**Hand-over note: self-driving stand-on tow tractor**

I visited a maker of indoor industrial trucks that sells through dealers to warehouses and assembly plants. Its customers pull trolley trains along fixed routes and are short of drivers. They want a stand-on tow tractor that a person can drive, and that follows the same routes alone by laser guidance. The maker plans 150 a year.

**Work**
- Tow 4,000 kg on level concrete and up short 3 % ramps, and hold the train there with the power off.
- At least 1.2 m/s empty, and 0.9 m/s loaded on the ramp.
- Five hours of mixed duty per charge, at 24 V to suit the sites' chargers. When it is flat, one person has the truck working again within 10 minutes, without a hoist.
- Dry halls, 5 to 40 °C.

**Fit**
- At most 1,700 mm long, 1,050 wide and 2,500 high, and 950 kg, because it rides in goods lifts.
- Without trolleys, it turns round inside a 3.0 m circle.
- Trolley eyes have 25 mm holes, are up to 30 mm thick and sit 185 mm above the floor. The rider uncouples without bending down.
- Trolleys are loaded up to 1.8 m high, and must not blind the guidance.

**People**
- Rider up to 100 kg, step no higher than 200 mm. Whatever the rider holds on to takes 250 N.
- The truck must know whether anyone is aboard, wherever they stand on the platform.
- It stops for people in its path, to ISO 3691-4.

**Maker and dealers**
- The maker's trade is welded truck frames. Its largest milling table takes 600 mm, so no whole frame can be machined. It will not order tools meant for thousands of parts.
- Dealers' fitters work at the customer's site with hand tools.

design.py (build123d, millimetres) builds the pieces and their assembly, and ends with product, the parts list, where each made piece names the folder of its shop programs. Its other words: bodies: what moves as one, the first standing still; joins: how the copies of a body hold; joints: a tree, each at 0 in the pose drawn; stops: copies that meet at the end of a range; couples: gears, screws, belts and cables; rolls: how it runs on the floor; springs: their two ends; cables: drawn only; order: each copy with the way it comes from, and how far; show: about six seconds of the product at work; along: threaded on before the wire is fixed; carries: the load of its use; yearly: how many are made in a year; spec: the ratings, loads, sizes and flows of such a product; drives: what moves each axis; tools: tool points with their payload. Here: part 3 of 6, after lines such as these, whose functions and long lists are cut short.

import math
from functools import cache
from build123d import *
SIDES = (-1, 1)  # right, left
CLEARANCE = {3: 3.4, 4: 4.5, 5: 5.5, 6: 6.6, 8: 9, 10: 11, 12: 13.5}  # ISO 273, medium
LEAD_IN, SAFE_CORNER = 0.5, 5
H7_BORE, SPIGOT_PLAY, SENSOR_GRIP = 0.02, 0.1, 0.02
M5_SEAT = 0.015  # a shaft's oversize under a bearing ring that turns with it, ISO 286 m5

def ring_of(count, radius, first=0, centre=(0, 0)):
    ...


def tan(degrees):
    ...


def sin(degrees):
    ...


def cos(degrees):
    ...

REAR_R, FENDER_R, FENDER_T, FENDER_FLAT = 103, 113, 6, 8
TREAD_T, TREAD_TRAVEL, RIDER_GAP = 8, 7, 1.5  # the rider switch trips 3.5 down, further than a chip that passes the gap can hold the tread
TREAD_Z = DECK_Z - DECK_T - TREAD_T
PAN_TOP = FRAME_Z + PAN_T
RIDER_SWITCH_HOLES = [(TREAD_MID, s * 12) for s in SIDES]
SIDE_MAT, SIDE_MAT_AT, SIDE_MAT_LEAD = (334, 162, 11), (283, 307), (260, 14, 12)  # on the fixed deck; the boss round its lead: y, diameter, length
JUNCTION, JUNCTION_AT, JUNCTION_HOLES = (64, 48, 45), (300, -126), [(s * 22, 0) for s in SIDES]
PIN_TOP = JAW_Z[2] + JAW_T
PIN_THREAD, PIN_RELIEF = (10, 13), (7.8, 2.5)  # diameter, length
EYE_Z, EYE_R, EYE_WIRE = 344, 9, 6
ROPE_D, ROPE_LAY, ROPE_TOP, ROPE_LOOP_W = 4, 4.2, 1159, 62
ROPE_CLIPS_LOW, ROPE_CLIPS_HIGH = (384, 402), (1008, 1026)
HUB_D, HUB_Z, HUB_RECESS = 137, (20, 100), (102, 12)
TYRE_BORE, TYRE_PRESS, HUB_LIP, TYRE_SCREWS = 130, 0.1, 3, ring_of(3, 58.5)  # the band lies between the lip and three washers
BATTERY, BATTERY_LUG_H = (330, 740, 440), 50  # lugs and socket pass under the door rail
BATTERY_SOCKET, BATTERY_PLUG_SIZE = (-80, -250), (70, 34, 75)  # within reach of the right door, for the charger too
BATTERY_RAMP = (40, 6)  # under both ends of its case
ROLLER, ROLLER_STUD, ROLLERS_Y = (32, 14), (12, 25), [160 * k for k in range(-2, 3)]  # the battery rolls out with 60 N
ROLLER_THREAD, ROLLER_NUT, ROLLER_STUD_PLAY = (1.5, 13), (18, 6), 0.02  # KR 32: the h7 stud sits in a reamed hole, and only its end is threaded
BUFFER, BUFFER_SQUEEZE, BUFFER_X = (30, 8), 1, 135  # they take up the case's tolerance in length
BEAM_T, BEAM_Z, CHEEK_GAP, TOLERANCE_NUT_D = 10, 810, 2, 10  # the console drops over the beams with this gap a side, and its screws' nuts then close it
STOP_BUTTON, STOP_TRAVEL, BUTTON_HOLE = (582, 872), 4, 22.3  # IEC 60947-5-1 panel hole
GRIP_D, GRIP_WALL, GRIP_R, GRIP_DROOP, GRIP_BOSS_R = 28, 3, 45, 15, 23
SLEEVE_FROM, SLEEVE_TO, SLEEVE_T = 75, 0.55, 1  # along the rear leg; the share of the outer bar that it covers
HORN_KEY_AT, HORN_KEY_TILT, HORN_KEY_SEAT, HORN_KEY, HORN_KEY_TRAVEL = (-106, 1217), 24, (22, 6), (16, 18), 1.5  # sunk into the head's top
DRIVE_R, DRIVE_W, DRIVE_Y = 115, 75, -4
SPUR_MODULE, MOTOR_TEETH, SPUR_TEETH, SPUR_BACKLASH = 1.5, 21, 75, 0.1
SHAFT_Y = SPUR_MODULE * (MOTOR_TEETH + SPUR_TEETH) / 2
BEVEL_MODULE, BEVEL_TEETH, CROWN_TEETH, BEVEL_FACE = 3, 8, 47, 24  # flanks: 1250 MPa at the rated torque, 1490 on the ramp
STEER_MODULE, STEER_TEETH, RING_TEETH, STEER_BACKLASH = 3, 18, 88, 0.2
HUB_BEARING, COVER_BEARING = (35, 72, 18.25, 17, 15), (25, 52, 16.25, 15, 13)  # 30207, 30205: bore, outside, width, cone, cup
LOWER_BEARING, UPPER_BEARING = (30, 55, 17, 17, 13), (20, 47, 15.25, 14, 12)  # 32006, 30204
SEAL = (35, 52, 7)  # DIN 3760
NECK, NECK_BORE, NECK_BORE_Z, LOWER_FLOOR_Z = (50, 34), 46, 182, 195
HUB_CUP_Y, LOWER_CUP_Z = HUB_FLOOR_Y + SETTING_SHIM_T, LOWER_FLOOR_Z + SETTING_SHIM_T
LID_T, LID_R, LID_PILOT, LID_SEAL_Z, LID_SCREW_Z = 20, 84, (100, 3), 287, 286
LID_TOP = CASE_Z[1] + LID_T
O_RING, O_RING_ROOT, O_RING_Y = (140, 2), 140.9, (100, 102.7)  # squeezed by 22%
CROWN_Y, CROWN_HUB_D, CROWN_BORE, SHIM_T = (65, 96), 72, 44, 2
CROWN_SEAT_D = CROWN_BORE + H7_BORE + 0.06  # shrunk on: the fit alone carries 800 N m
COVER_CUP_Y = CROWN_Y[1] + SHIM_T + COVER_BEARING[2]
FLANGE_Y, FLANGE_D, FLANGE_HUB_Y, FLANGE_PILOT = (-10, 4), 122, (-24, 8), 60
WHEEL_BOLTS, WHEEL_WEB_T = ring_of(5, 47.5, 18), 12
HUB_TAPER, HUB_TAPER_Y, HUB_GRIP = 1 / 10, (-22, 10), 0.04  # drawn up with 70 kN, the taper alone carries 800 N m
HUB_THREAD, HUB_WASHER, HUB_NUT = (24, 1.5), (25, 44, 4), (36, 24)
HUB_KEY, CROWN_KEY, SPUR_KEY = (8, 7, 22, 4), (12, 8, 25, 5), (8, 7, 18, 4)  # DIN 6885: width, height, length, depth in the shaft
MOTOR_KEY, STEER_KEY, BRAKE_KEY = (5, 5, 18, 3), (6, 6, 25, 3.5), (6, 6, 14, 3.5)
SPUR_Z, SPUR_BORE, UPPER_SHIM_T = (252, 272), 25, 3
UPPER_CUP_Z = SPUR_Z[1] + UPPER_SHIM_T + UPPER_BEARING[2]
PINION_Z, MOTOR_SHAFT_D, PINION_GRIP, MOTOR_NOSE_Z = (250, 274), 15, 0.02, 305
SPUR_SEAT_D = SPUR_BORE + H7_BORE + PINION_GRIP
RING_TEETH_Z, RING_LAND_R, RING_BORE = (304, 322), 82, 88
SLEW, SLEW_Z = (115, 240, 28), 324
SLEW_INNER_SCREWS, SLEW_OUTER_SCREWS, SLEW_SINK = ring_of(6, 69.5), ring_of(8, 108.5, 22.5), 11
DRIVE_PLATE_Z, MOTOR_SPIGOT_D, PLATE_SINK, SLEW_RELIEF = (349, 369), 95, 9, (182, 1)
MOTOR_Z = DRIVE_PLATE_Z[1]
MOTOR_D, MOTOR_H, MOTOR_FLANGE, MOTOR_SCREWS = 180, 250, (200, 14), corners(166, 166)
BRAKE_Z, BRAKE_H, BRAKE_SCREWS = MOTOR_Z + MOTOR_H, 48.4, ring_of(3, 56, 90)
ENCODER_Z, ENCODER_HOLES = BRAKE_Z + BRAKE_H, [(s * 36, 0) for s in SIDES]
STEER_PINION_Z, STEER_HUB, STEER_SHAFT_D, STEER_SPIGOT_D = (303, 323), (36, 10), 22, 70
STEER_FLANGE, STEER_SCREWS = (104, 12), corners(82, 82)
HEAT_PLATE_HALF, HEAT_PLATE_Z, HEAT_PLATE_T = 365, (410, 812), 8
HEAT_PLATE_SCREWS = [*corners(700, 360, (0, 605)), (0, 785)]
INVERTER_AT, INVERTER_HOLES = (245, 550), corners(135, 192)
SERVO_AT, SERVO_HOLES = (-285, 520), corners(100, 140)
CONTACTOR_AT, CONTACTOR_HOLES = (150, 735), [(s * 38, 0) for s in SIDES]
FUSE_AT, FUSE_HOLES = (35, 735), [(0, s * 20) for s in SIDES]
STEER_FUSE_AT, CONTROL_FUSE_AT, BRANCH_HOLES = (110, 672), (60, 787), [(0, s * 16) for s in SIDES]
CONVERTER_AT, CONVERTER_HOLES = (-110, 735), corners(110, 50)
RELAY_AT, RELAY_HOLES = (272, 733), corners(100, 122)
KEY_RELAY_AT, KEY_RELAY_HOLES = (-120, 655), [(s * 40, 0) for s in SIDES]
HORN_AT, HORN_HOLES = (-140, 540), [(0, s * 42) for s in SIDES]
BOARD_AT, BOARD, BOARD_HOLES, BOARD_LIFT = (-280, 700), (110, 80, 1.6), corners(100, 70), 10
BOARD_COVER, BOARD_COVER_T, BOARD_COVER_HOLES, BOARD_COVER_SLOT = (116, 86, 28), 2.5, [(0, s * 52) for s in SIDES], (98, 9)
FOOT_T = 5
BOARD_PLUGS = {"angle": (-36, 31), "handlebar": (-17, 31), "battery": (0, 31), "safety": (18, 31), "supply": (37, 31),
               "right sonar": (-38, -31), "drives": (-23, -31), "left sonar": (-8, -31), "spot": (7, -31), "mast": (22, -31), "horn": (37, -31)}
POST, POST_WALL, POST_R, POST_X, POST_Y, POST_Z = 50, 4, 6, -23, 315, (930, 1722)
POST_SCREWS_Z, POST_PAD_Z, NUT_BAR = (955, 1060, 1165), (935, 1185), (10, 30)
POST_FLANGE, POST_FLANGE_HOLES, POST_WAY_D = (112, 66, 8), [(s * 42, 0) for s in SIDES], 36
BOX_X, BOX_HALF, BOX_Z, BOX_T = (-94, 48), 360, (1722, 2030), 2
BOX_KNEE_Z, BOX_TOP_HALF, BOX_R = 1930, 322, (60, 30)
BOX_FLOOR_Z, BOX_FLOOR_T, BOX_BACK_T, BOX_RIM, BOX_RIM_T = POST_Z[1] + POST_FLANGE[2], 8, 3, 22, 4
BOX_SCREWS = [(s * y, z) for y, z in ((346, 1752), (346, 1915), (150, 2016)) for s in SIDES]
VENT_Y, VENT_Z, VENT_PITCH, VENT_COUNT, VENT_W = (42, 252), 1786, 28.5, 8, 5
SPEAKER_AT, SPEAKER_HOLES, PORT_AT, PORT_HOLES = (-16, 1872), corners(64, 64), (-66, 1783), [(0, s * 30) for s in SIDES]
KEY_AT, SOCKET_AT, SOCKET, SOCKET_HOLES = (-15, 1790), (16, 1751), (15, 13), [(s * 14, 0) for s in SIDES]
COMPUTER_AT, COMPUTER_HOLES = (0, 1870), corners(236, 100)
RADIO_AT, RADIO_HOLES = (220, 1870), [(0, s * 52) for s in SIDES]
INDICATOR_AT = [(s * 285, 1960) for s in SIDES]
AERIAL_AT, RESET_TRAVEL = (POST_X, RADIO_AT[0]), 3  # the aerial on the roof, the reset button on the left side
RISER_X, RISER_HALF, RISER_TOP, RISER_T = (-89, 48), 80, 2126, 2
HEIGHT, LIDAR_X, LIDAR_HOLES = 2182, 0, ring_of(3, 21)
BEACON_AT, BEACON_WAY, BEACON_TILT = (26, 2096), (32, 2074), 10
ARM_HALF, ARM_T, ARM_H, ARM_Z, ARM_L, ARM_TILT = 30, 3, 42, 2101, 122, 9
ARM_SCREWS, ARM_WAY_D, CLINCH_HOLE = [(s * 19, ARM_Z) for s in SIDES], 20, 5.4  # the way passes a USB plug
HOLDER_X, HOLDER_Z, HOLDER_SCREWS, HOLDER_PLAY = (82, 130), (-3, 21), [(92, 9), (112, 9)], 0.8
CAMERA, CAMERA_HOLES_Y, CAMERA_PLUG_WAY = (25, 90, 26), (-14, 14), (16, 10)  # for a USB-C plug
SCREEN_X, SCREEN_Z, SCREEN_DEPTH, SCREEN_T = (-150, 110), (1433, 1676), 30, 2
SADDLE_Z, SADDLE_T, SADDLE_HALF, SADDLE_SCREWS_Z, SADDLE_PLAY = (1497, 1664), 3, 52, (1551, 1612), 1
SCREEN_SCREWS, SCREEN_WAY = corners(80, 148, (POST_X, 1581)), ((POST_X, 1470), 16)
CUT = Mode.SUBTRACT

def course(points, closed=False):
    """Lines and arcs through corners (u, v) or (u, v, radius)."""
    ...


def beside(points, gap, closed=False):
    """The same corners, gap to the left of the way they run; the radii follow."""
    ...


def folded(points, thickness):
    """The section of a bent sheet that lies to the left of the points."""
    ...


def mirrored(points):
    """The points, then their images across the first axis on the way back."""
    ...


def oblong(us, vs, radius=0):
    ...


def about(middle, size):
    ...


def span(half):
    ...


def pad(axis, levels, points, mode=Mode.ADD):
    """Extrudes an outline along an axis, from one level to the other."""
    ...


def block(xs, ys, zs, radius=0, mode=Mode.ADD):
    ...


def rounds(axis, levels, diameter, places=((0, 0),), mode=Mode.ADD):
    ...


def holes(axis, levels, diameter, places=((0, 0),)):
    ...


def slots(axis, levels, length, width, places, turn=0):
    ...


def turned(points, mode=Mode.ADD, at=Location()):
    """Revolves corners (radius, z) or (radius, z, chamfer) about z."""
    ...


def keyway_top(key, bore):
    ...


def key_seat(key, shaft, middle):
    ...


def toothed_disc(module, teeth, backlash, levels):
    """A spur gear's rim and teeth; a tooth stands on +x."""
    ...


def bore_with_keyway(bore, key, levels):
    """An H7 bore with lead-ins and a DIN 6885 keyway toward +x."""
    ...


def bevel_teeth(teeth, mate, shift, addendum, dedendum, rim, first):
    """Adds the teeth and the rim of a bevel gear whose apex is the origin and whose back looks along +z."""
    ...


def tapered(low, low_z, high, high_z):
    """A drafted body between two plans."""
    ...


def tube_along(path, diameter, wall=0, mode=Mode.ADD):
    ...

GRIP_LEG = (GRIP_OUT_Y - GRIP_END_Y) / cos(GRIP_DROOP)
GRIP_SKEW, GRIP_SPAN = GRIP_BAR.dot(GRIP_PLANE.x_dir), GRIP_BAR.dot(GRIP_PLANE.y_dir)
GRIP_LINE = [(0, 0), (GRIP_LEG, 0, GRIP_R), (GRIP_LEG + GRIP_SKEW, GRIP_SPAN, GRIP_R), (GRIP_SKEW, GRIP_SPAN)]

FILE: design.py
def taper_r(y):
    """Of the hub shaft's taper."""
    return (HUB_BEARING[0] + M5_SEAT - (HUB_TAPER_Y[1] - y) * HUB_TAPER) / 2


HUB_SHAFT_Y = FLANGE_HUB_Y[0] - HUB_WASHER[2] - HUB_NUT[1] - 3, COVER_CUP_Y - 1.25
HUB_KEY_Y, CROWN_KEY_Y = (HUB_TAPER_Y[0] + FLANGE_HUB_Y[1]) / 2, sum(CROWN_Y) / 2
FLANGE_BORE, HUB_COLLAR_D = round(2 * taper_r(HUB_KEY_Y), 1), 52


def make_hub_shaft():
    (end, tail), (small, large), shoulder, stub = HUB_SHAFT_Y, HUB_TAPER_Y, HUB_CUP_Y + HUB_BEARING[2], HUB_THREAD[0] / 2
    near, far, collar, seat = taper_r(large), (COVER_BEARING[0] + M5_SEAT) / 2, HUB_COLLAR_D / 2, CROWN_SEAT_D / 2
    with BuildPart() as shaft:
        turned([(0, end), (stub, end, 1.5), (stub, small), (taper_r(small), small, LEAD_IN), (near, large), (near, shoulder), (collar, shoulder, 4), (collar, CROWN_Y[0], LEAD_IN),
                (seat, CROWN_Y[0]), (seat, CROWN_Y[1], LEAD_IN), (far, CROWN_Y[1]), (far, tail, 1), (0, tail)])
        key_seat(HUB_KEY, FLANGE_BORE, HUB_KEY_Y)
        key_seat(CROWN_KEY, CROWN_BORE, CROWN_KEY_Y)
    return shaft.part


def make_wheel_flange():
    (low, high), pilot = FLANGE_HUB_Y, FLANGE_PILOT / 2 - 0.03
    with BuildPart() as flange:
        turned([(taper_r(low) - HUB_GRIP / 2, low, LEAD_IN), (pilot, low, 1), (pilot, FLANGE_Y[0]), (FLANGE_D / 2, FLANGE_Y[0], 1), (FLANGE_D / 2, FLANGE_Y[1], 1),
                (pilot, FLANGE_Y[1]), (pilot, high, LEAD_IN), (taper_r(high) - HUB_GRIP / 2, high, LEAD_IN)])
        block((0, keyway_top(HUB_KEY, FLANGE_BORE)), about(0, HUB_KEY[0]), FLANGE_HUB_Y, mode=CUT)
        holes("z", FLANGE_Y, 12, WHEEL_BOLTS)
    return flange.part


def make_spur_gear():
    """Shrunk on, hard against the shoulder of the upright shaft."""
    with BuildPart() as gear:
        toothed_disc(SPUR_MODULE, SPUR_TEETH, SPUR_BACKLASH, SPUR_Z)
        bore_with_keyway(SPUR_BORE, SPUR_KEY, SPUR_Z)
    return gear.part


def make_motor_pinion():
    """Shrunk on, hard against the shoulder of the motor's shaft."""
    with BuildPart() as pinion:
        toothed_disc(SPUR_MODULE, MOTOR_TEETH, SPUR_BACKLASH, PINION_Z)
        bore_with_keyway(MOTOR_SHAFT_D, MOTOR_KEY, PINION_Z)
    return pinion.part


RING_PILOT_D, RING_Z = (LID_PILOT[0] - SPIGOT_PLAY, SLEW[0] - 0.04), (LID_TOP - LID_PILOT[1] + 0.5, SLEW_Z + 6)  # in the lid, in the slewing ring


def make_ring_gear():
    bore, (low, high), (lower, upper) = RING_BORE / 2, RING_Z, [d / 2 for d in RING_PILOT_D]
    with BuildPart() as gear:
        turned([(bore, low, LEAD_IN), (lower, low, LEAD_IN), (lower, LID_TOP), (RING_LAND_R, LID_TOP), (RING_LAND_R, SLEW_Z), (upper, SLEW_Z), (upper, high, 1), (bore, high, LEAD_IN)])
        toothed_disc(STEER_MODULE, RING_TEETH, STEER_BACKLASH, RING_TEETH_Z)
        holes("z", RING_TEETH_Z, RING_BORE)
        holes("z", (LID_TOP, SLEW_Z), CLEARANCE[10], SLEW_INNER_SCREWS)
    return gear.part


STEER_SHOULDER_Z = STEER_PINION_Z[1] + STEER_HUB[1]


def make_steering_pinion():
    hub = STEER_HUB[0] / 2
    with BuildPart() as pinion:
        toothed_disc(STEER_MODULE, STEER_TEETH, STEER_BACKLASH, STEER_PINION_Z)
        turned([(0, STEER_PINION_Z[1]), (hub, STEER_PINION_Z[1]), (hub, STEER_SHOULDER_Z, 1), (0, STEER_SHOULDER_Z)])
        bore_with_keyway(STEER_SHAFT_D, STEER_KEY, (STEER_PINION_Z[0], STEER_SHOULDER_Z))
    return pinion.part


# ---------------------------------------------------------------- Power panel

PANEL_UNITS = [(INVERTER_AT, INVERTER_HOLES, 6), (SERVO_AT, SERVO_HOLES, 5), (CONTACTOR_AT, CONTACTOR_HOLES, 5), (FUSE_AT, FUSE_HOLES, 5),
               (STEER_FUSE_AT, BRANCH_HOLES, 4), (CONTROL_FUSE_AT, BRANCH_HOLES, 4), (CONVERTER_AT, CONVERTER_HOLES, 4), (RELAY_AT, RELAY_HOLES, 4),
               (KEY_RELAY_AT, KEY_RELAY_HOLES, 4), (HORN_AT, HORN_HOLES, 4), (BOARD_AT, BOARD_HOLES, 3), (BOARD_AT, BOARD_COVER_HOLES, 4)]


def make_heat_plate():
    levels = 0, HEAT_PLATE_T
    with BuildPart() as plate:
        pad("x", levels, oblong(span(HEAT_PLATE_HALF), HEAT_PLATE_Z, 8))
        holes("x", levels, CLEARANCE[8], HEAT_PLATE_SCREWS)
        for (y, z), pattern, size in PANEL_UNITS:
            holes("x", levels, size, [(y + u, z + v) for u, v in pattern])
    return plate.part


def make_interface_board():
    with BuildPart() as board:
        block(about(0, BOARD[0]), about(0, BOARD[1]), (0, BOARD[2]))
        holes("z", (0, BOARD[2]), 3.2, BOARD_HOLES)
    return board.part


def make_board_cover():
    """Keeps drips and the louvres' spray off the board; the plugs pass through its two slots."""
    (long, wide, high), wall = BOARD_COVER, BOARD_COVER_T
    with BuildPart() as cover:
        block(about(0, long + 2 * wall), about(0, wide + 2 * wall), (0, high + wall), 3 + wall)
        block(span(8), span(BOARD_COVER_HOLES[1][1] + 6), (0, FOOT_T), 4)
        block(about(0, long), about(0, wide), (0, high), 3, CUT)
        slots("z", (high, high + wall), *BOARD_COVER_SLOT, sorted({(0, v) for u, v in BOARD_PLUGS.values()}))
        holes("z", (0, FOOT_T), CLEARANCE[4], BOARD_COVER_HOLES)
    return cover.part


# ---------------------------------------------------------------- Mast

BOX_LINE = [(BOX_HALF, BOX_Z[0]), (BOX_HALF, BOX_KNEE_Z, BOX_R[0]), (BOX_TOP_HALF, BOX_Z[1], BOX_R[1]),
            (-BOX_TOP_HALF, BOX_Z[1], BOX_R[1]), (-BOX_HALF, BOX_KNEE_Z, BOX_R[0]), (-BOX_HALF, BOX_Z[0])]
ARM = Pos(RISER_X[1], 0, ARM_Z) * Rot(0, ARM_TILT, 0)


def post(screen):
    low, high = POST_Z
    with BuildPart() as tube:
        block(about(0, POST), about(0, POST), POST_Z, POST_R)
        block(about(0, POST - 2 * POST_WALL), about(0, POST - 2 * POST_WALL), (low, high), POST_R - POST_WALL, CUT)
        holes("x", (-POST, 0), CLEARANCE[8], [(0, z) for z in POST_SCREWS_Z])
        if screen:
            holes("y", (-POST, 0), 4, [(0, z) for z in SADDLE_SCREWS_Z])
            holes("y", (0, POST), SCREEN_WAY[1], [(0, SCREEN_WAY[0][1])])
    return tube.part


def make_right_post():
    return post(screen=False)


def make_left_post():
    return post(screen=True)


def make_nut_bar():
    """Welded into a post's foot, to give its screws their thread"""
    levels = 0, NUT_BAR[0]
    with BuildPart() as bar:
        block(levels, about(0, NUT_BAR[1]), POST_PAD_Z)
        holes("x", levels, 8, [(0, z) for z in POST_SCREWS_Z])
    return bar.part


def make_post_flange():
    levels = 0, POST_FLANGE[2]
    with BuildPart() as flange:
        block(about(0, POST_FLANGE[0]), about(0, POST_FLANGE[1]), levels, 8)
        holes("z", levels, POST - 2 * POST_WALL - 1)
        holes("z", levels, CLEARANCE[8], POST_FLANGE_HOLES)
    return flange.part


def shifted(centre, pattern):
    return [(centre[0] + u, centre[1] + v) for u, v in pattern]


def make_box_shell():
    side, roof = (-BOX_HALF, BOX_T - BOX_HALF), (BOX_Z[1] - BOX_T, BOX_Z[1])
    with BuildPart() as shell:
        pad("x", BOX_X, folded(BOX_LINE, BOX_T))
        block((RISER_X[0] + 12, RISER_X[1] - 14), span(RISER_HALF - 12), roof, 8, CUT)
        holes("y", side, 50, [SPEAKER_AT])
        holes("y", side, CLEARANCE[4], shifted(SPEAKER_AT, SPEAKER_HOLES) + shifted(PORT_AT, PORT_HOLES))
        pad("y", side, oblong(about(PORT_AT[0], 24), about(PORT_AT[1], 42), 3), CUT)
        holes("y", span(BOX_HALF), BUTTON_HOLE, [KEY_AT])
        holes("z", roof, BUTTON_HOLE, [AERIAL_AT])
        pad("y", side, oblong(about(SOCKET_AT[0], SOCKET[0] + 0.6), about(SOCKET_AT[1], SOCKET[1] + 0.6)), CUT)
        holes("y", side, CLEARANCE[3], shifted(SOCKET_AT, SOCKET_HOLES))
    return shell.part


def make_box_back():
    levels = -BOX_BACK_T, 0
    with BuildPart() as back:
        pad("x", levels, BOX_LINE)
        holes("x", levels, 3, shifted(COMPUTER_AT, COMPUTER_HOLES) + shifted(RADIO_AT, RADIO_HOLES))
        holes("x", levels, BUTTON_HOLE, INDICATOR_AT)
    return back.part


def make_box_floor():
    levels = 0, BOX_FLOOR_T
    with BuildPart() as floor:
        block((BOX_X[0], BOX_X[1] - BOX_RIM_T), span(BOX_HALF - BOX_T), levels)
        for s in SIDES:
            holes("z", levels, POST_WAY_D, [(POST_X, s * POST_Y)])
            holes("z", levels, 8, shifted((POST_X, s * POST_Y), POST_FLANGE_HOLES))
    return floor.part


def make_box_rim():
    """Takes the lid's screws"""
    levels = -BOX_RIM_T, 0
    with BuildPart() as rim:
        pad("x", levels, beside(BOX_LINE, BOX_T + 0.2))
        pad("x", levels, beside(BOX_LINE, BOX_T + BOX_RIM, closed=True), CUT)
        holes("x", levels, 4, BOX_SCREWS)
    return rim.part


def make_box_lid():
    levels = 0, BOX_T
    with BuildPart() as lid:
        pad("x", levels, BOX_LINE)
        slots("x", levels, VENT_Y[1] - VENT_Y[0], VENT_W, [(s * sum(VENT_Y) / 2, VENT_Z + k * VENT_PITCH) for s in SIDES for k in range(VENT_COUNT)])
        holes("x", levels, CLEARANCE[4], BOX_SCREWS)
    return lid.part


def make_riser():
    """A tray, upside down; its corners are welded shut."""
    (rear, front), bend, low = RISER_X, 2 * RISER_T, BOX_Z[1]
    with BuildPart() as riser:
        pad("y", span(RISER_HALF - bend), folded([(front, low), (front, RISER_TOP, bend), (rear, RISER_TOP, bend), (rear, low)], RISER_T))
        pad("x", (rear + bend, front - bend), folded([(RISER_HALF, low), (RISER_HALF, RISER_TOP, bend), (-RISER_HALF, RISER_TOP, bend), (-RISER_HALF, low)], RISER_T))
        for s in SIDES:
            block(RISER_X, (s * RISER_HALF, s * (RISER_HALF - RISER_T)), (low, RISER_TOP - bend - RISER_T))
        holes("z", (RISER_TOP - RISER_T, RISER_TOP), CLEARANCE[4], shifted((LIDAR_X, 0), LIDAR_HOLES))
        holes("z", (RISER_TOP - RISER_T, RISER_TOP), 20, [(LIDAR_X, 0)])
        holes("x", (front - RISER_T, front), CLINCH_HOLE, ARM_SCREWS)
        holes("x", (front - RISER_T, front), ARM_WAY_D, [(0, ARM_Z)])
        holes("y", (-RISER_HALF, 0), CLEARANCE[6], [BEACON_AT])
        holes("y", (0, RISER_HALF), 12, [BEACON_AT])  # for the driver
        holes("y", (-RISER_HALF, 0), 8, [BEACON_WAY])
    return riser.part


ARM_ROOT = (-ARM_H / 2 - 2, ARM_H / 2 - 2)


def make_camera_foot():
    with BuildPart() as foot:
        block((0, ARM_T), span(ARM_HALF - ARM_T), ARM_ROOT)
        holes("x", (0, ARM_T), CLEARANCE[4], [(y, 0) for y, z in ARM_SCREWS])
        holes("x", (0, ARM_T), ARM_WAY_D)
    return foot.part


def make_camera_arm():
    """Stands on x = 0 and leans down."""
    tilted = lambda along, up: (along * cos(ARM_TILT) + up * sin(ARM_TILT), up * cos(ARM_TILT) - along * sin(ARM_TILT))
    root, (low, high), levels = 4 * ARM_T, ARM_ROOT, about(0, ARM_T)
    with BuildPart() as arm:
        pad("y", levels, [(0, low), (root, low), (*tilted(ARM_L, -ARM_H / 2), 5), (*tilted(ARM_L, ARM_H / 2), 5), (root, high), (0, high)])
        holes("y", levels, CLEARANCE[3], [tilted(*place) for place in HOLDER_SCREWS])
    return arm.part


def make_camera_holder():
    half, (rear, front), middle = ARM_HALF - ARM_T - HOLDER_PLAY / 2, HOLDER_X, sum(HOLDER_Z) / 2
    with BuildPart() as holder:
        pad("z", HOLDER_Z, folded(mirrored([(rear, -half), (front, -half, 2 * ARM_T)]), ARM_T))
        holes("y", span(half), 3, HOLDER_SCREWS)
        holes("x", (front - ARM_T, front), CLEARANCE[3], [(y, middle) for y in CAMERA_HOLES_Y])
        pad("x", (front - ARM_T, front), oblong(about(0, CAMERA_PLUG_WAY[0]), about(middle, CAMERA_PLUG_WAY[1]), 3), CUT)
    return holder.part


def make_screen_saddle():
    """About the left post."""
    half, floor = POST / 2 + SADDLE_PLAY, -POST / 2
    line = [(-SADDLE_HALF, half), (-half, half, 2 * SADDLE_T), (-half, floor, SADDLE_T), (half, floor, SADDLE_T), (half, half, 2 * SADDLE_T), (SADDLE_HALF, half)]
    with BuildPart() as saddle:
        pad("z", SADDLE_Z, folded(line, -SADDLE_T))
        holes("y", (-POST, 0), CLEARANCE[4], [(0, z) for z in SADDLE_SCREWS_Z])
        holes("y", (0, POST), CLEARANCE[4], [(x - POST_X, z) for x, z in SCREEN_SCREWS])
    return saddle.part


def make_screen_tray():
    (rear, front), bend = SCREEN_X, 2 * SCREEN_T
    with BuildPart() as tray:
        pad("z", SCREEN_Z, folded([(rear, SCREEN_DEPTH), (rear, 0, bend), (front, 0, bend), (front, SCREEN_DEPTH)], SCREEN_T))
        holes("y", (0, SCREEN_T), CLEARANCE[4], SCREEN_SCREWS)
        holes("y", (0, SCREEN_T), SCREEN_WAY[1], [SCREEN_WAY[0]])
        fillet(tray.edges().filter_by(Axis.X).group_by(Axis.Y)[-1], SAFE_CORNER)
    return tray.part


# ---------------------------------------------------------------- Standard parts

CAP_HEADS = {3: (5.5, 2.5), 4: (7, 3), 5: (8.5, 4), 6: (10, 5), 8: (13, 6), 10: (16, 8), 12: (18, 10)}  # head, key
BUTTON_HEADS = {3: (5.7, 1.65, 2), 4: (7.6, 2.2, 2.5), 5: (9.5, 2.75, 3), 6: (10.5, 3.3, 4), 8: (14, 4.4, 5)}  # head, height, key
CIRCLIPS = {15: (1, 3.6, 2.2, 1.7, 3.4, 14.3, 3.3), 22: (1.2, 4.2, 2.8, 2, 4, 21, 3.6), 25: (1.2, 4.4, 3, 2, 4, 23.9, 4.2)}  # DIN 471: thickness, lug, back, hole, lug width, groove, gap


def hexagon(flats, levels, mode=Mode.ADD):
    pad("z", levels, ring_of(6, flats / 2 / cos(30)), mode)


@cache
def make_screw(standard, size, length):
    shank, tip = size / 2, [(0, -length), (size / 2, -length, min(0.12 * size, 0.6))]
    with BuildPart() as screw:
        if standard == "ISO4762":
            head, key = CAP_HEADS[size]
            turned([*tip, (shank, 0), (head / 2, 0), (head / 2, size, 0.08 * size), (0, size)])
            hexagon(key, (0.45 * size, size), CUT)
        elif standard == "ISO7380":
            head, high, key = BUTTON_HEADS[size]
            turned([*tip, (shank, 0), (head / 2, 0), (head / 2, 0.15 * high), (0.42 * head, 0.55 * high), (0.62 * key, high), (0, high)])
            hexagon(key, (0.35 * high, high), CUT)
        elif standard == "ISO10642":
            turned([*tip, (shank, -0.62 * size), (1.12 * size, 0), (0, 0)])
            hexagon(BUTTON_HEADS[size][2], (-0.45 * size, 0), CUT)
        else:  # ISO 4017
            turned([*tip, (shank, 0), (0, 0)])
            hexagon(1.5 * size, (0, 0.625 * size))
    return screw.part


@cache
def make_washer(bore, outside, thickness):
    with BuildPart() as washer:
        rounds("z", (0, thickness), outside)
        holes("z", (0, thickness), bore)
    return washer.part


@cache
def make_nut(size, flats, height):
    with BuildPart() as nut:
        hexagon(flats, (0, height))
        holes("z", (0, height), size)
    return nut.part


@cache
def make_dowel(diameter, length):
    with BuildPart() as dowel:
        turned([(0, 0), (diameter / 2, 0, 0.6), (diameter / 2, length, 0.6), (0, length)])
    return dowel.part


def make_key(key):
    """DIN 6885 A; its back lies on x = 0."""
    with BuildPart() as feather:
        with BuildSketch(Plane.YZ):
            SlotOverall(key[2], key[0], rotation=90)
        extrude(amount=key[1])
    return feather.part

def make_circlip(shaft):
    thickness, lug, back, hole, wide, groove, gap = CIRCLIPS[shaft]
    inner, across = groove / 2, (gap + wide) / 2
    with BuildPart() as clip:
        with BuildSketch() as flat:
            with Locations((0, 0.2 * back)):
                Circle(inner + 0.8 * back)
            with Locations(*[(s * across, -0.6 * inner) for s in SIDES]):
                Rectangle(wide, inner + lug, align=(Align.CENTER, Align.MAX))
            Circle(inner + lug, mode=Mode.INTERSECT)
            Circle(inner, mode=CUT)
            Rectangle(gap, inner + 2 * lug, align=(Align.CENTER, Align.MAX), mode=CUT)
            fillet(flat.vertices(), 0.15 * back)
            with Locations(*[(s * across, -math.sqrt((inner + lug - hole) ** 2 - across ** 2)) for s in SIDES]):
                Circle(hole / 2, mode=CUT)
        extrude(amount=thickness)
    return clip.part


def make_grommet(hole, panel):
    """Its groove lies from z = 0 to the panel's thickness."""
    bore, groove, rim = hole / 2 - 2.5, hole / 2, hole / 2 + (2 if hole > 30 else 1)
    with BuildPart() as grommet:
        turned([(bore, -2, 0.5), (rim, -2, 1), (rim, 0), (groove, 0), (groove, panel), (rim, panel), (rim, panel + 2, 1), (bore, panel + 2, 0.5)])
    return grommet.part


def make_o_ring():
    with BuildPart() as ring:
        Torus(sum(O_RING) / 2, O_RING[1] / 2)
    return ring.part


def make_clinch_nut():
    with BuildPart() as nut:
        turned([(2, -0.9), (CLINCH_HOLE / 2, -0.9), (CLINCH_HOLE / 2, 0), (3.95, 0), (3.95, 2), (2, 2)])
    return nut.part


def make_tolerance_nut():
    """Its flange lies behind the beam, on z = 0. Its sleeve goes in flush, and the screw winds it out against the cheek; it is drawn so, as one piece"""
    shank = TOLERANCE_NUT_D / 2 + 0.025
    with BuildPart() as nut:
        turned([(2, -2), (shank + 2, -2), (shank + 2, 0), (shank, 0), (shank, BEAM_T, LEAD_IN), (shank - 1, BEAM_T), (shank - 1, BEAM_T + CHEEK_GAP), (2, BEAM_T + CHEEK_GAP)])
    return nut.part


@cache
def make_ball_ring(bearing, outer):
    bore, outside, width = bearing
    middle = bore / 2 + 0.16 * (outside - bore)
    inner_r, outer_r = (middle + 0.03, outside / 2) if outer else (bore / 2, middle)
    with BuildPart() as ring:
        turned([(inner_r, 0, 0.3), (outer_r, 0, 0.3), (outer_r, width, 0.3), (inner_r, width, 0.3)])
    return ring.part


def race(bearing, z):
    return bearing[1] / 2 - 0.27 * (bearing[1] - bearing[0]) / 2 - (bearing[4] - z) * tan(14) + 1.2


def make_cup(bearing):
    """A taper roller bearing's outer ring; its back lies on z = 0."""
    with BuildPart() as cup:
        turned([(race(bearing, 0), 0), (bearing[1] / 2, 0, 1), (bearing[1] / 2, bearing[4]), (race(bearing, bearing[4]), bearing[4])])
    return cup.part


def make_cone(bearing):
    """Its inner ring with the rollers."""
    bore, outside, width, long, cup = bearing
    front, rib = width - long, bore / 2 + 0.2 * (outside - bore)
    with BuildPart() as cone:
        turned([(bore / 2, front), (bore / 2 + 3, front), (bore / 2 + 3, 2), (race(bearing, 2) - 0.04, 2), (race(bearing, cup) - 0.04, cup), (rib, cup + 1), (rib, width), (bore / 2, width, 1)])
    return cone.part


@cache
def make_shaft_seal():
    """Its open side looks along +z."""
    lip, rim, width = SEAL[0] / 2, SEAL[1] / 2, SEAL[2]
    with BuildPart() as seal:
        turned([(lip + 1, 0), (rim, 0), (rim, width, 0.5), (rim - 2, width), (rim - 2, 2), (lip + 3, 2), (lip + 3, width - 1), (lip, width - 1), (lip, width - 2), (lip + 1, 3)])
    return seal.part


def make_axle_nut():
    with BuildPart() as nut:
        turned([(17.5, 0, 1), (22, 0), (26, 2), (26, 11, 1), (17.5, 11, 1)])
        with PolarLocations(26, 4):
            Box(5, 5, 30, mode=CUT)
    return nut.part


def make_buffer():
    """Its glued face lies on z = 0."""
    radius, high = BUFFER[0] / 2, BUFFER[1]
    with BuildPart() as buffer:
        turned([(0, 0), (radius, 0), (radius - 0.3 * high, -high), (0, -high)])
    return buffer.part


def make_oil_plug():
    with BuildPart() as plug:
        turned([(0, -8), (5, -8, 0.6), (5, 0), (7, 0), (7, 3, 0.5), (0, 3)])
        hexagon(5, (-2, 3), CUT)
    return plug.part


def make_breather():
    with BuildPart() as breather:
        turned([(2, -8), (5, -8, 0.6), (5, 0), (7, 0), (7, 8), (8, 8), (8, 14, 1.5), (0, 14), (0, 7), (2, 7)])
        hexagon(14, (1, 6))
        holes("z", (0, 7), 4)
        holes("x", span(8), 1.5, [(0, 6.9)])
    return breather.part


def make_standoff():
    with BuildPart() as standoff:
        hexagon(5.5, (0, BOARD_LIFT))
        rounds("z", (-6, 0), 3)
        holes("z", (BOARD_LIFT - 7, BOARD_LIFT), 3)
    return standoff.part


def make_eye_nut():
    middle = EYE_Z - PIN_TOP
    with BuildPart() as eye:
        turned([(0, 0), (9, 0), (9, 12), (6, 16), (0, 16)])
        with Locations((0, 0, middle)):
            Torus(EYE_R, EYE_WIRE / 2, rotation=(90, 0, 0))
        holes("z", (0, PIN_THREAD[1] + 1), PIN_THREAD[0])
    return eye.part


def make_pull_rope():
    """One length, turned back on itself at both ends."""
    low, high, lay, up, down = ROPE_CLIPS_LOW[0] - 8, ROPE_CLIPS_HIGH[1] + 8, ROPE_LAY, (0, 0, 1), (0, 0, -1)
    under, half = EYE_Z + EYE_R - EYE_WIRE / 2 - ROPE_D / 2 - 0.3, ROPE_LOOP_W / 2
    with BuildPart() as rope:
        with BuildLine() as path:
            Line((0, lay, ROPE_CLIPS_LOW[1] + 9), (0, lay, low))
            Spline((0, lay, low), (0, 7.5, under + 8), (0, 0, under), (0, -7.5, under + 8), (0, 0, low), tangents=(down, up))
            Line((0, 0, low), (0, 0, high))
            Spline((0, 0, high), (0, -11, high + 36), (0, -half - 2, ROPE_TOP - 30), (0, 0, ROPE_TOP - 2), (0, half - 2, ROPE_TOP - 22), (0, 15, high + 36), (0, lay, high), tangents=(up, down))
            Line((0, lay, high), (0, lay, ROPE_CLIPS_HIGH[0] - 9))
        tube_along(path.wire(), ROPE_D)
    return rope.part


def make_rope_clip():
    with BuildPart() as clip:
        block(about(ROPE_LAY / 2, 16), about(0, 11), about(0, 11))
        fillet(clip.edges(), 3)
        holes("z", span(6), ROPE_D, [(0, 0), (ROPE_LAY, 0)])
    return clip.part


# ---------------------------------------------------------------- Bought units, to their catalogue sizes

def make_rear_tyre():
    inner, outer, band = HUB_Z[0], HUB_Z[1] - HUB_LIP, TYRE_BORE / 2
    with BuildPart() as tyre:
        turned([(band, inner), (REAR_R, inner), (REAR_R, outer), (band, outer)])
        fillet(tyre.edges().filter_by(GeomType.CIRCLE).group_by(SortBy.RADIUS)[-1], 5)
    return tyre.part


WHEEL_Y, WHEEL_RIM_R, WHEEL_WEB_Y = about(DRIVE_Y, DRIVE_W), 86, FLANGE_Y[0] - WHEEL_WEB_T


def make_drive_tyre():
    with BuildPart() as tyre:
        turned([(WHEEL_RIM_R, WHEEL_Y[0]), (DRIVE_R, WHEEL_Y[0], 5), (DRIVE_R, WHEEL_Y[1], 5), (WHEEL_RIM_R, WHEEL_Y[1])])
    return tyre.part


def make_drive_rim():
    inside = WHEEL_RIM_R - 8
    with BuildPart() as rim:
        turned([(FLANGE_PILOT / 2, WHEEL_WEB_Y), (inside, WHEEL_WEB_Y, 4), (inside, WHEEL_Y[0]), (WHEEL_RIM_R, WHEEL_Y[0]), (WHEEL_RIM_R, WHEEL_Y[1]), (inside, WHEEL_Y[1]),
                (inside, FLANGE_Y[0], 4), (FLANGE_PILOT / 2, FLANGE_Y[0], 1)])
        holes("z", (WHEEL_WEB_Y, FLANGE_Y[0]), CLEARANCE[12], WHEEL_BOLTS)
    return rim.part


def make_crown_wheel():
    """On the wheel's axis: z is y."""
    with BuildPart() as teeth:
        bevel_teeth(CROWN_TEETH, BEVEL_TEETH, -0.45, 0.55, 1.6, 12, -90 + 180 / CROWN_TEETH)
    with BuildPart() as crown:
        add(Pos(0, 0, SHAFT_Y) * teeth.part)
        rounds("z", CROWN_Y, CROWN_HUB_D)
        bore_with_keyway(CROWN_BORE, CROWN_KEY, CROWN_Y)
    return crown.part


def make_bevel_pinion():
    """Cut on its upright shaft; the heels of its teeth are turned off to let the lower bearing pass."""
    lower, collar, seat, upper = (LOWER_BEARING[0] + M5_SEAT) / 2, LOWER_CUP_Z + LOWER_BEARING[2], SPUR_SEAT_D / 2, (UPPER_BEARING[0] + M5_SEAT) / 2
    back, root = DRIVE_R + BEVEL_MODULE * CROWN_TEETH / 2, BEVEL_MODULE * BEVEL_TEETH / 2 - 2.5
    with BuildPart() as teeth:
        bevel_teeth(BEVEL_TEETH, CROWN_TEETH, 0.45, 1.25, 0.8, 5, 0)
    with BuildPart() as pinion:
        add(Pos(0, 0, DRIVE_R) * teeth.part)
        turned([(lower - 0.1, DRIVE_R), (2 * lower, DRIVE_R), (2 * lower, LOWER_FLOOR_Z), (lower - 0.1, LOWER_FLOOR_Z)], CUT)
        turned([(0, back - 0.5), (root, back - 0.5), (root + 0.5, back + 1), (lower, back + 7), (lower, collar), (18.5, collar), (18.5, collar + 8), (16, collar + 11), (16, SPUR_Z[0]), (seat, SPUR_Z[0]),
                (seat, SPUR_Z[1], LEAD_IN), (upper, SPUR_Z[1]), (upper, UPPER_CUP_Z - 1.25, 1), (0, UPPER_CUP_Z - 1.25)])
        key_seat(SPUR_KEY, SPUR_BORE, sum(SPUR_Z) / 2)
    return pinion.part


SLEW_RACE_R = (SLEW[0] + SLEW[1]) / 4


def make_slew_inner():
    with BuildPart() as ring:
        turned([(SLEW[0] / 2, 0, 1), (SLEW_RACE_R - 6, 0), (SLEW_RACE_R - 6, 0.5), (SLEW_RACE_R - 0.02, 0.5), (SLEW_RACE_R - 0.02, SLEW[2] - 0.5), (SLEW_RACE_R - 6, SLEW[2] - 0.5),
                (SLEW_RACE_R - 6, SLEW[2]), (SLEW[0] / 2, SLEW[2], 1)])
        holes("z", (0, SLEW[2]), CLEARANCE[10], SLEW_INNER_SCREWS)
        holes("z", (SLEW[2] - SLEW_SINK, SLEW[2]), 17.5, SLEW_INNER_SCREWS)
    return ring.part


def make_slew_outer():
    with BuildPart() as ring:
        turned([(SLEW_RACE_R + 0.02, 0), (SLEW[1] / 2, 0, 1), (SLEW[1] / 2, SLEW[2], 1), (SLEW_RACE_R + 0.02, SLEW[2])])
        holes("z", (0, SLEW[2]), 8, SLEW_OUTER_SCREWS)
    return ring.part


ROTOR_Z, ROTOR_D, JOURNAL_D, BRAKE_BORE = (MOTOR_Z + 55, BRAKE_Z - 55), 100, SEAL[0], 20
MOTOR_POSTS, MOTOR_POST_Y = [(-25, 565), (0, 535), (25, 505)], 128


def make_traction_motor():
    with BuildPart() as motor:
        block(about(0, MOTOR_FLANGE[0]), about(0, MOTOR_FLANGE[0]), (MOTOR_Z, MOTOR_Z + MOTOR_FLANGE[1]), 16)
        turned([(0, MOTOR_NOSE_Z), (35, MOTOR_NOSE_Z, 3), (35, MOTOR_Z - 5), (MOTOR_SPIGOT_D / 2, MOTOR_Z - 5, 1), (MOTOR_SPIGOT_D / 2, MOTOR_Z + 1), (MOTOR_D / 2, MOTOR_Z + 1),
                (MOTOR_D / 2, MOTOR_Z + 40), (MOTOR_D / 2 - 3, MOTOR_Z + 40), (MOTOR_D / 2 - 3, BRAKE_Z - 40), (MOTOR_D / 2, BRAKE_Z - 40), (MOTOR_D / 2, BRAKE_Z, 6), (0, BRAKE_Z)])
        block(span(48), (70, MOTOR_POST_Y - 16), (BRAKE_Z - 130, BRAKE_Z - 35), 5)
        rounds("y", (MOTOR_POST_Y - 16, MOTOR_POST_Y), 12, MOTOR_POSTS)
        holes("z", (0, BRAKE_Z), JOURNAL_D + 0.06)
        holes("z", (ROTOR_Z[0] - 0.1, ROTOR_Z[1] + 0.1), ROTOR_D + 1)
        holes("z", (MOTOR_Z, MOTOR_Z + MOTOR_FLANGE[1]), CLEARANCE[10], MOTOR_SCREWS)
        holes("z", (BRAKE_Z - 16, BRAKE_Z), 6, BRAKE_SCREWS)
    return motor.part


MOTOR_KEY_Z, BRAKE_KEY_Z, STEER_KEY_Z = sum(PINION_Z) / 2, BRAKE_Z + 11, STEER_PINION_Z[0] + 15


def grooved_end(shaft, groove, width, under):
    """A shaft's lower end with a DIN 471 groove just under a level."""
    return [(0, under - width - 1.5), (shaft / 2, under - width - 1.5, LEAD_IN), (shaft / 2, under - width), (groove / 2, under - width), (groove / 2, under), (shaft / 2, under)]


def make_traction_rotor():
    """Its full journal runs down through the lid's seal to the pinion: 50 MPa of bending at the shoulder, at peak torque."""
    journal, seat, shoulder = JOURNAL_D / 2, MOTOR_SHAFT_D + H7_BORE + PINION_GRIP, PINION_Z[1]
    with BuildPart() as rotor:
        turned([*grooved_end(seat, 14.3, 1.1, PINION_Z[0]), (seat / 2, shoulder), (journal, shoulder, 1.5), (journal, ROTOR_Z[0]), (ROTOR_D / 2, ROTOR_Z[0]), (ROTOR_D / 2, ROTOR_Z[1]),
                (journal, ROTOR_Z[1]), (journal, BRAKE_Z + 1), (BRAKE_BORE / 2, BRAKE_Z + 1), (BRAKE_BORE / 2, BRAKE_Z + 24, 1),
                (6, BRAKE_Z + 24), (6, ENCODER_Z + 18, LEAD_IN), (0, ENCODER_Z + 18)])
        key_seat(MOTOR_KEY, MOTOR_SHAFT_D, MOTOR_KEY_Z)
        key_seat(BRAKE_KEY, BRAKE_BORE, BRAKE_KEY_Z)
    return rotor.part


def make_brake_body():
    with BuildPart() as body:
        turned([(19, 9.2), (64, 9.2), (64, 16), (62, 16), (62, 17), (64, 17), (64, BRAKE_H, 2), (19, BRAKE_H)])
        rounds("z", (0, 9.2), 10, BRAKE_SCREWS)
        holes("z", (0, BRAKE_H), 6.4, BRAKE_SCREWS)
        holes("z", (BRAKE_H - 10, BRAKE_H), 4, ENCODER_HOLES)
    return body.part


def make_encoder():
    with BuildPart() as encoder:
        turned([(12.03, 0), (29, 0), (29, 26, 2), (0, 26), (0, 20), (12.03, 20)])
        block(span(42), span(7), (0, 3), 4)
        holes("z", (0, 3), 24.06)
        rounds("y", (24, 40), 12, [(s * 8, 16) for s in SIDES])  # a socket for each output
        holes("z", (0, 3), CLEARANCE[4], ENCODER_HOLES)
    return encoder.part


def make_brake_disc():
    with BuildPart() as disc:
        turned([(0, 1), (18.5, 1), (18.5, 0.1), (48, 0.1), (48, 9.1), (17, 9.1), (17, 21), (0, 21)])
        bore_with_keyway(BRAKE_BORE, BRAKE_KEY, (1, 21))
    return disc.part


STEER_MOTOR_TOP = MOTOR_Z + 262


def make_steering_motor():
    with BuildPart() as motor:
        block(about(0, STEER_FLANGE[0]), about(0, STEER_FLANGE[0]), (MOTOR_Z, MOTOR_Z + STEER_FLANGE[1]), 8)
        turned([(0, STEER_SHOULDER_Z + 3), (STEER_SPIGOT_D / 2, STEER_SHOULDER_Z + 3, 2), (STEER_SPIGOT_D / 2, MOTOR_Z + 1), (45, MOTOR_Z + 1), (45, MOTOR_Z + 110, 2), (0, MOTOR_Z + 110)])
        block(span(33), span(33), (MOTOR_Z + 110, STEER_MOTOR_TOP - 30), 8)
        rounds("z", (STEER_MOTOR_TOP - 30, STEER_MOTOR_TOP), 60)
        rounds("y", (-48, -25), 16, [(0, STEER_MOTOR_TOP - 15), (0, STEER_MOTOR_TOP - 48)])  # encoder and power sockets
        holes("z", (0, MOTOR_Z + 30), 30.06)
        holes("z", (MOTOR_Z, MOTOR_Z + STEER_FLANGE[1]), CLEARANCE[8], STEER_SCREWS)
    return motor.part


def make_steering_shaft():
    with BuildPart() as shaft:
        turned([*grooved_end(STEER_SHAFT_D, 21, 1.3, STEER_PINION_Z[0]), (STEER_SHAFT_D / 2, STEER_SHOULDER_Z), (15, STEER_SHOULDER_Z), (15, MOTOR_Z + 29.95), (0, MOTOR_Z + 29.95)])
        key_seat(STEER_KEY, STEER_SHAFT_D, STEER_KEY_Z)
    return shaft.part


def make_battery():
    (long, wide, high), (ramp, rise), (x, y), (across, deep, _) = BATTERY, BATTERY_RAMP, BATTERY_SOCKET, BATTERY_PLUG_SIZE
    with BuildPart() as battery:
        block(about(0, long), about(0, wide), (0, high - 14), 6)
        block(about(0, long - 8), about(0, wide - 8), (high - 14, high), 6)
        for s in SIDES:
            pad("x", about(0, long), [(s * (wide / 2 - ramp), 0), (s * wide / 2, 0), (s * wide / 2, rise)], CUT)
            pad("y", (s * (wide / 2 - 40), s * (wide / 2 - 48)), [(-45, high), (45, high), (22, high + BATTERY_LUG_H, 14), (-22, high + BATTERY_LUG_H, 14)])
            holes("y", (s * (wide / 2 - 40), s * (wide / 2 - 48)), 25, [(0, high + 25)])
        block(about(x, across + 8), about(y, deep + 8), (high, high + BATTERY_LUG_H), 3)
        block(about(x, across), about(y, deep), (high + BATTERY_LUG_H - 30, high + BATTERY_LUG_H), 2, CUT)
    return battery.part


def make_battery_plug():
    """Its handle looks toward the door."""
    across, deep, high = BATTERY_PLUG_SIZE
    with BuildPart() as plug:
        block(about(0, across + 0.04), about(0, deep + 0.04), (-30, 0), 2)
        block(span(50), (-deep / 2 - 50, 0), (high - 22, high - 8), 12)
        block(span(40), (-deep / 2 - 38, -deep / 2 - 6), (high - 22, high - 8), 6, CUT)
        block(about(0, across + 4), about(0, deep + 4), (0, high), 3)
    return plug.part


def make_roller_stud():
    """Its collar lies on z = 0, against the rail."""
    radius, long, width = (ROLLER_STUD[0] - ROLLER_STUD_PLAY) / 2, ROLLER_STUD[1], ROLLER[1]
    with BuildPart() as stud:
        turned([(0, -long), (radius, -long, 0.6), (radius, 0), (10, 0), (10, width + 2, 0.5), (0, width + 2)])
        hexagon(6, (width - 3, width + 2), CUT)
    return stud.part


def make_roller():
    diameter, width = ROLLER
    with BuildPart() as roller:
        turned([(10.03, 1), (diameter / 2, 1, 0.6), (diameter / 2, width + 1, 0.6), (10.03, width + 1)])
    return roller.part


def make_grip_sleeve():
    """Shrunk over the rear half of a grip."""
    with BuildPart() as sleeve:
        tube_along(course([(SLEEVE_FROM, 0), GRIP_LINE[1], (GRIP_LEG + SLEEVE_TO * GRIP_SKEW, SLEEVE_TO * GRIP_SPAN)]), GRIP_D + 2 * SLEEVE_T, SLEEVE_T + 0.02)
    return sleeve.part


def footed(foot, body, pattern, size, posts=(), sockets=()):
    """A unit that stands on a flange; posts are its power terminals, sockets take its signal plugs."""
    levels = body[2], body[2] + POST_H
    with BuildPart() as unit:
        block(about(0, foot[0]), about(0, foot[1]), (0, FOOT_T), 4)
        block(about(0, body[0]), about(0, body[1]), (FOOT_T, body[2]), 5)
        holes("z", (0, FOOT_T), CLEARANCE[size], pattern)
        if posts:
            rounds("z", levels, 16, posts)
        for u, v in sockets:
            block(about(u, 16), about(v, 14), levels, 2)
    return unit.part


POST_H = 10
INVERTER, SERVO, CONTACTOR, FUSE = (150, 172, 62), (116, 122, 48), (58, 70, 60), (60, 24, 24)
CONVERTER, RELAY, KEY_RELAY, COMPUTER, RADIO = (96, 66, 36), (120, 110, 60), (66, 60, 30), (220, 132, 50), (80, 90, 30)
INVERTER_POSTS = {"plus": (-45, 66), "minus": (0, 66), "U": (-55, 15), "V": (-55, -15), "W": (-55, -45)}
INVERTER_SOCKETS = {"STO": (30, 66), "encoder": (55, 66), "logic": (-15, 30), "CAN": (55, -70)}
SERVO_POSTS = {"plus": (40, 45), "minus": (15, 45)}
SERVO_SOCKETS = {"motor": (40, -10), "encoder": (-10, 10), "logic": (40, 17), "STO": (-10, 45), "CAN in": (-35, 45), "CAN out": (-30, -45)}
CONTACTOR_POSTS, CONTACTOR_SOCKETS, FUSE_POSTS = {"in": (-16, 20), "out": (16, 20)}, {"coil": (-12, -20), "mirror": (12, -8)}, {"in": (-18, 0), "out": (18, 0)}
BRANCH_FUSE, BRANCH_POSTS = (50, 18, 24), {"in": (15, 0), "out": (-15, 0)}
KEY_RELAY_SOCKETS = {"plus": (20, 18), "minus": (20, 0), "inverter": (20, -18), "converter": (-2, 18), "key": (-22, 8), "steering": (-22, -18)}
CONVERTER_SOCKETS = {"supply": (-12, -20), "relay": (0, 20), "board": (-35, 20), "mast": (-35, -20)}
RELAY_ROWS = [("supply", "belly", "right stop", "left stop"), ("board", "key", "rider", "scanner"), ("mirror", "steering", "encoder", "edge"), ("coil", "brake", "inverter", "reset")]
RELAY_SOCKETS = {name: (28 * u - 42, 39 - 26 * v) for v, row in enumerate(RELAY_ROWS) for u, name in enumerate(row)}
RADIO_SOCKETS = {"network": (0, 0), "aerial": (0, 30)}
COMPUTER_SOCKETS = {"supply": (-80, -48), "CAN": (-40, -48), "network": (0, -48), "screen": (40, -48), "radio": (80, -48), "speaker": (-80, 0), "service": (-40, 0), "key": (-80, -24),
                    "right lamp": (-80, 48), "zone lamp": (-40, 48), "lidar": (0, 48), "camera": (40, 48), "left lamp": (80, 48)}


def make_inverter():
    return footed((155, 212), INVERTER, INVERTER_HOLES, 6, INVERTER_POSTS.values(), INVERTER_SOCKETS.values())


def make_servo_drive():
    return footed((120, 156), SERVO, SERVO_HOLES, 5, SERVO_POSTS.values(), SERVO_SOCKETS.values())


def make_contactor():
    return footed((90, 70), CONTACTOR, CONTACTOR_HOLES, 5, CONTACTOR_POSTS.values(), CONTACTOR_SOCKETS.values())


def make_fuse():
    return footed((64, 54), FUSE, FUSE_HOLES, 5, FUSE_POSTS.values())


def make_branch_fuse():
    return footed((54, 44), BRANCH_FUSE, BRANCH_HOLES, 4, BRANCH_POSTS.values())


def make_converter():
    return footed((122, 66), CONVERTER, CONVERTER_HOLES, 4, sockets=CONVERTER_SOCKETS.values())


def make_safety_relay():
    return footed((120, 134), RELAY, RELAY_HOLES, 4, sockets=RELAY_SOCKETS.values())


def make_key_relay():
    return footed((92, 60), KEY_RELAY, KEY_RELAY_HOLES, 4, sockets=KEY_RELAY_SOCKETS.values())


HORN_H = 36


def make_horn():
    with BuildPart() as horn:
        block(span(10), span(HORN_HOLES[1][1] + 7), (0, FOOT_T), 4)
        turned([(0, 0), (35, 0), (35, HORN_H - 4, 3), (22, HORN_H - 4), (22, HORN_H - 12), (8, HORN_H - 12), (8, HORN_H), (0, HORN_H)])
        holes("z", (0, FOOT_T), CLEARANCE[4], HORN_HOLES)
    return horn.part


def make_computer():
    return footed((250, 132), COMPUTER, COMPUTER_HOLES, 3, sockets=COMPUTER_SOCKETS.values())


def make_radio():
    return footed((80, 116), RADIO, RADIO_HOLES, 3, sockets=RADIO_SOCKETS.values())


RIDER_SWITCH_H = TREAD_Z - PAN_TOP - TREAD_TRAVEL - RIDER_GAP


def make_rider_switch():
    with BuildPart() as switch:
        block(span(20), span(20), (0, RIDER_SWITCH_H), 3)
        rounds("x", (20, 32), 12, [(0, 25)])
        holes("z", (0, 14), 5, [(0, y) for x, y in RIDER_SWITCH_HOLES])
    return switch.part


def make_side_mat():
    """Its underside lies on z = 0; the boss round its lead passes down through the deck."""
    (long, wide, high), (y, diameter, length) = SIDE_MAT, SIDE_MAT_LEAD
    with BuildPart() as mat:
        add(tapered(oblong(about(0, long), about(0, wide), 12), 0, oblong(about(0, long - 20), about(0, wide - 20), 2), high))
        rounds("z", (-length, 0), diameter, [(0, y - SIDE_MAT_AT[1])])
    return mat.part


def make_junction_box():
    long, wide, high = JUNCTION
    with BuildPart() as box:
        block(about(0, long), about(0, wide), (0, high), 4)
        holes("z", (0, 12), 4, JUNCTION_HOLES)
    return box.part


def panel_body(collar, height, well=None):
    """A 22 mm panel unit: collar, threaded barrel, and the contacts behind it. Its button or barrel moves in the well: diameter, floor."""
    with BuildPart() as body:
        turned([(0, -PANEL_UNIT_L), (9.5, -PANEL_UNIT_L, 1), (9.5, -BARREL_L), (11, -BARREL_L, LEAD_IN), (11, 0), (collar / 2, 0), (collar / 2, height, 1.5), (0, height)])
        if well:
            holes("z", (well[1], height), well[0] + 0.06)
    return body.part


BARREL_L, PANEL_UNIT_L = 18, 40


def make_stop_button():
    return panel_body(30, 12, (18, -STOP_TRAVEL))


def make_stop_head():
    with BuildPart() as head:
        turned([(0, 0), (9, 0), (9, 19), (22.5, 19), (22.5, 33), (0, 33)])
        fillet(head.edges().sort_by(Axis.Z)[-1], 6)
    return head.part


def make_key_switch():
    return panel_body(46, 7, (16, -8))


def make_key_barrel():
    with BuildPart() as barrel:
        turned([(0, -7.97), (8, -7.97), (8, 7.03), (12, 7.03), (12, 12, 1.5), (0, 12)])
        slots("z", (9, 12), 12, 2, [(0, 0)], 40)
    return barrel.part


def make_reset_button():
    return panel_body(30, 9, (22, 4 - RESET_TRAVEL))


def make_reset_head():
    with BuildPart() as head:
        turned([(0, 4), (11, 4), (11, 11, 1), (0, 11)])
    return head.part


def make_horn_button():
    """Screwed into the head as far as its rim."""
    barrel, long = HORN_KEY
    with BuildPart() as body:
        turned([(0, -long), (barrel / 2 - 2, -long), (barrel / 2 - 2, -12), (barrel / 2, -12, LEAD_IN), (barrel / 2, 0), (10, 0), (10, 3, 1), (0, 3)])
        holes("z", (-2 - HORN_KEY_TRAVEL, 3), 12.06)
    return body.part


def make_horn_head():
    with BuildPart() as head:
        turned([(0, -2), (6, -2), (6, 4, 1), (0, 4)])
    return head.part


def make_aerial():
    with BuildPart() as aerial:
        turned([(0, -BARREL_L), (11, -BARREL_L, LEAD_IN), (11, 0), (40, 0), (38, 15, 6), (0, 15)])
    return aerial.part


def make_indicator():
    return panel_body(34, 3)
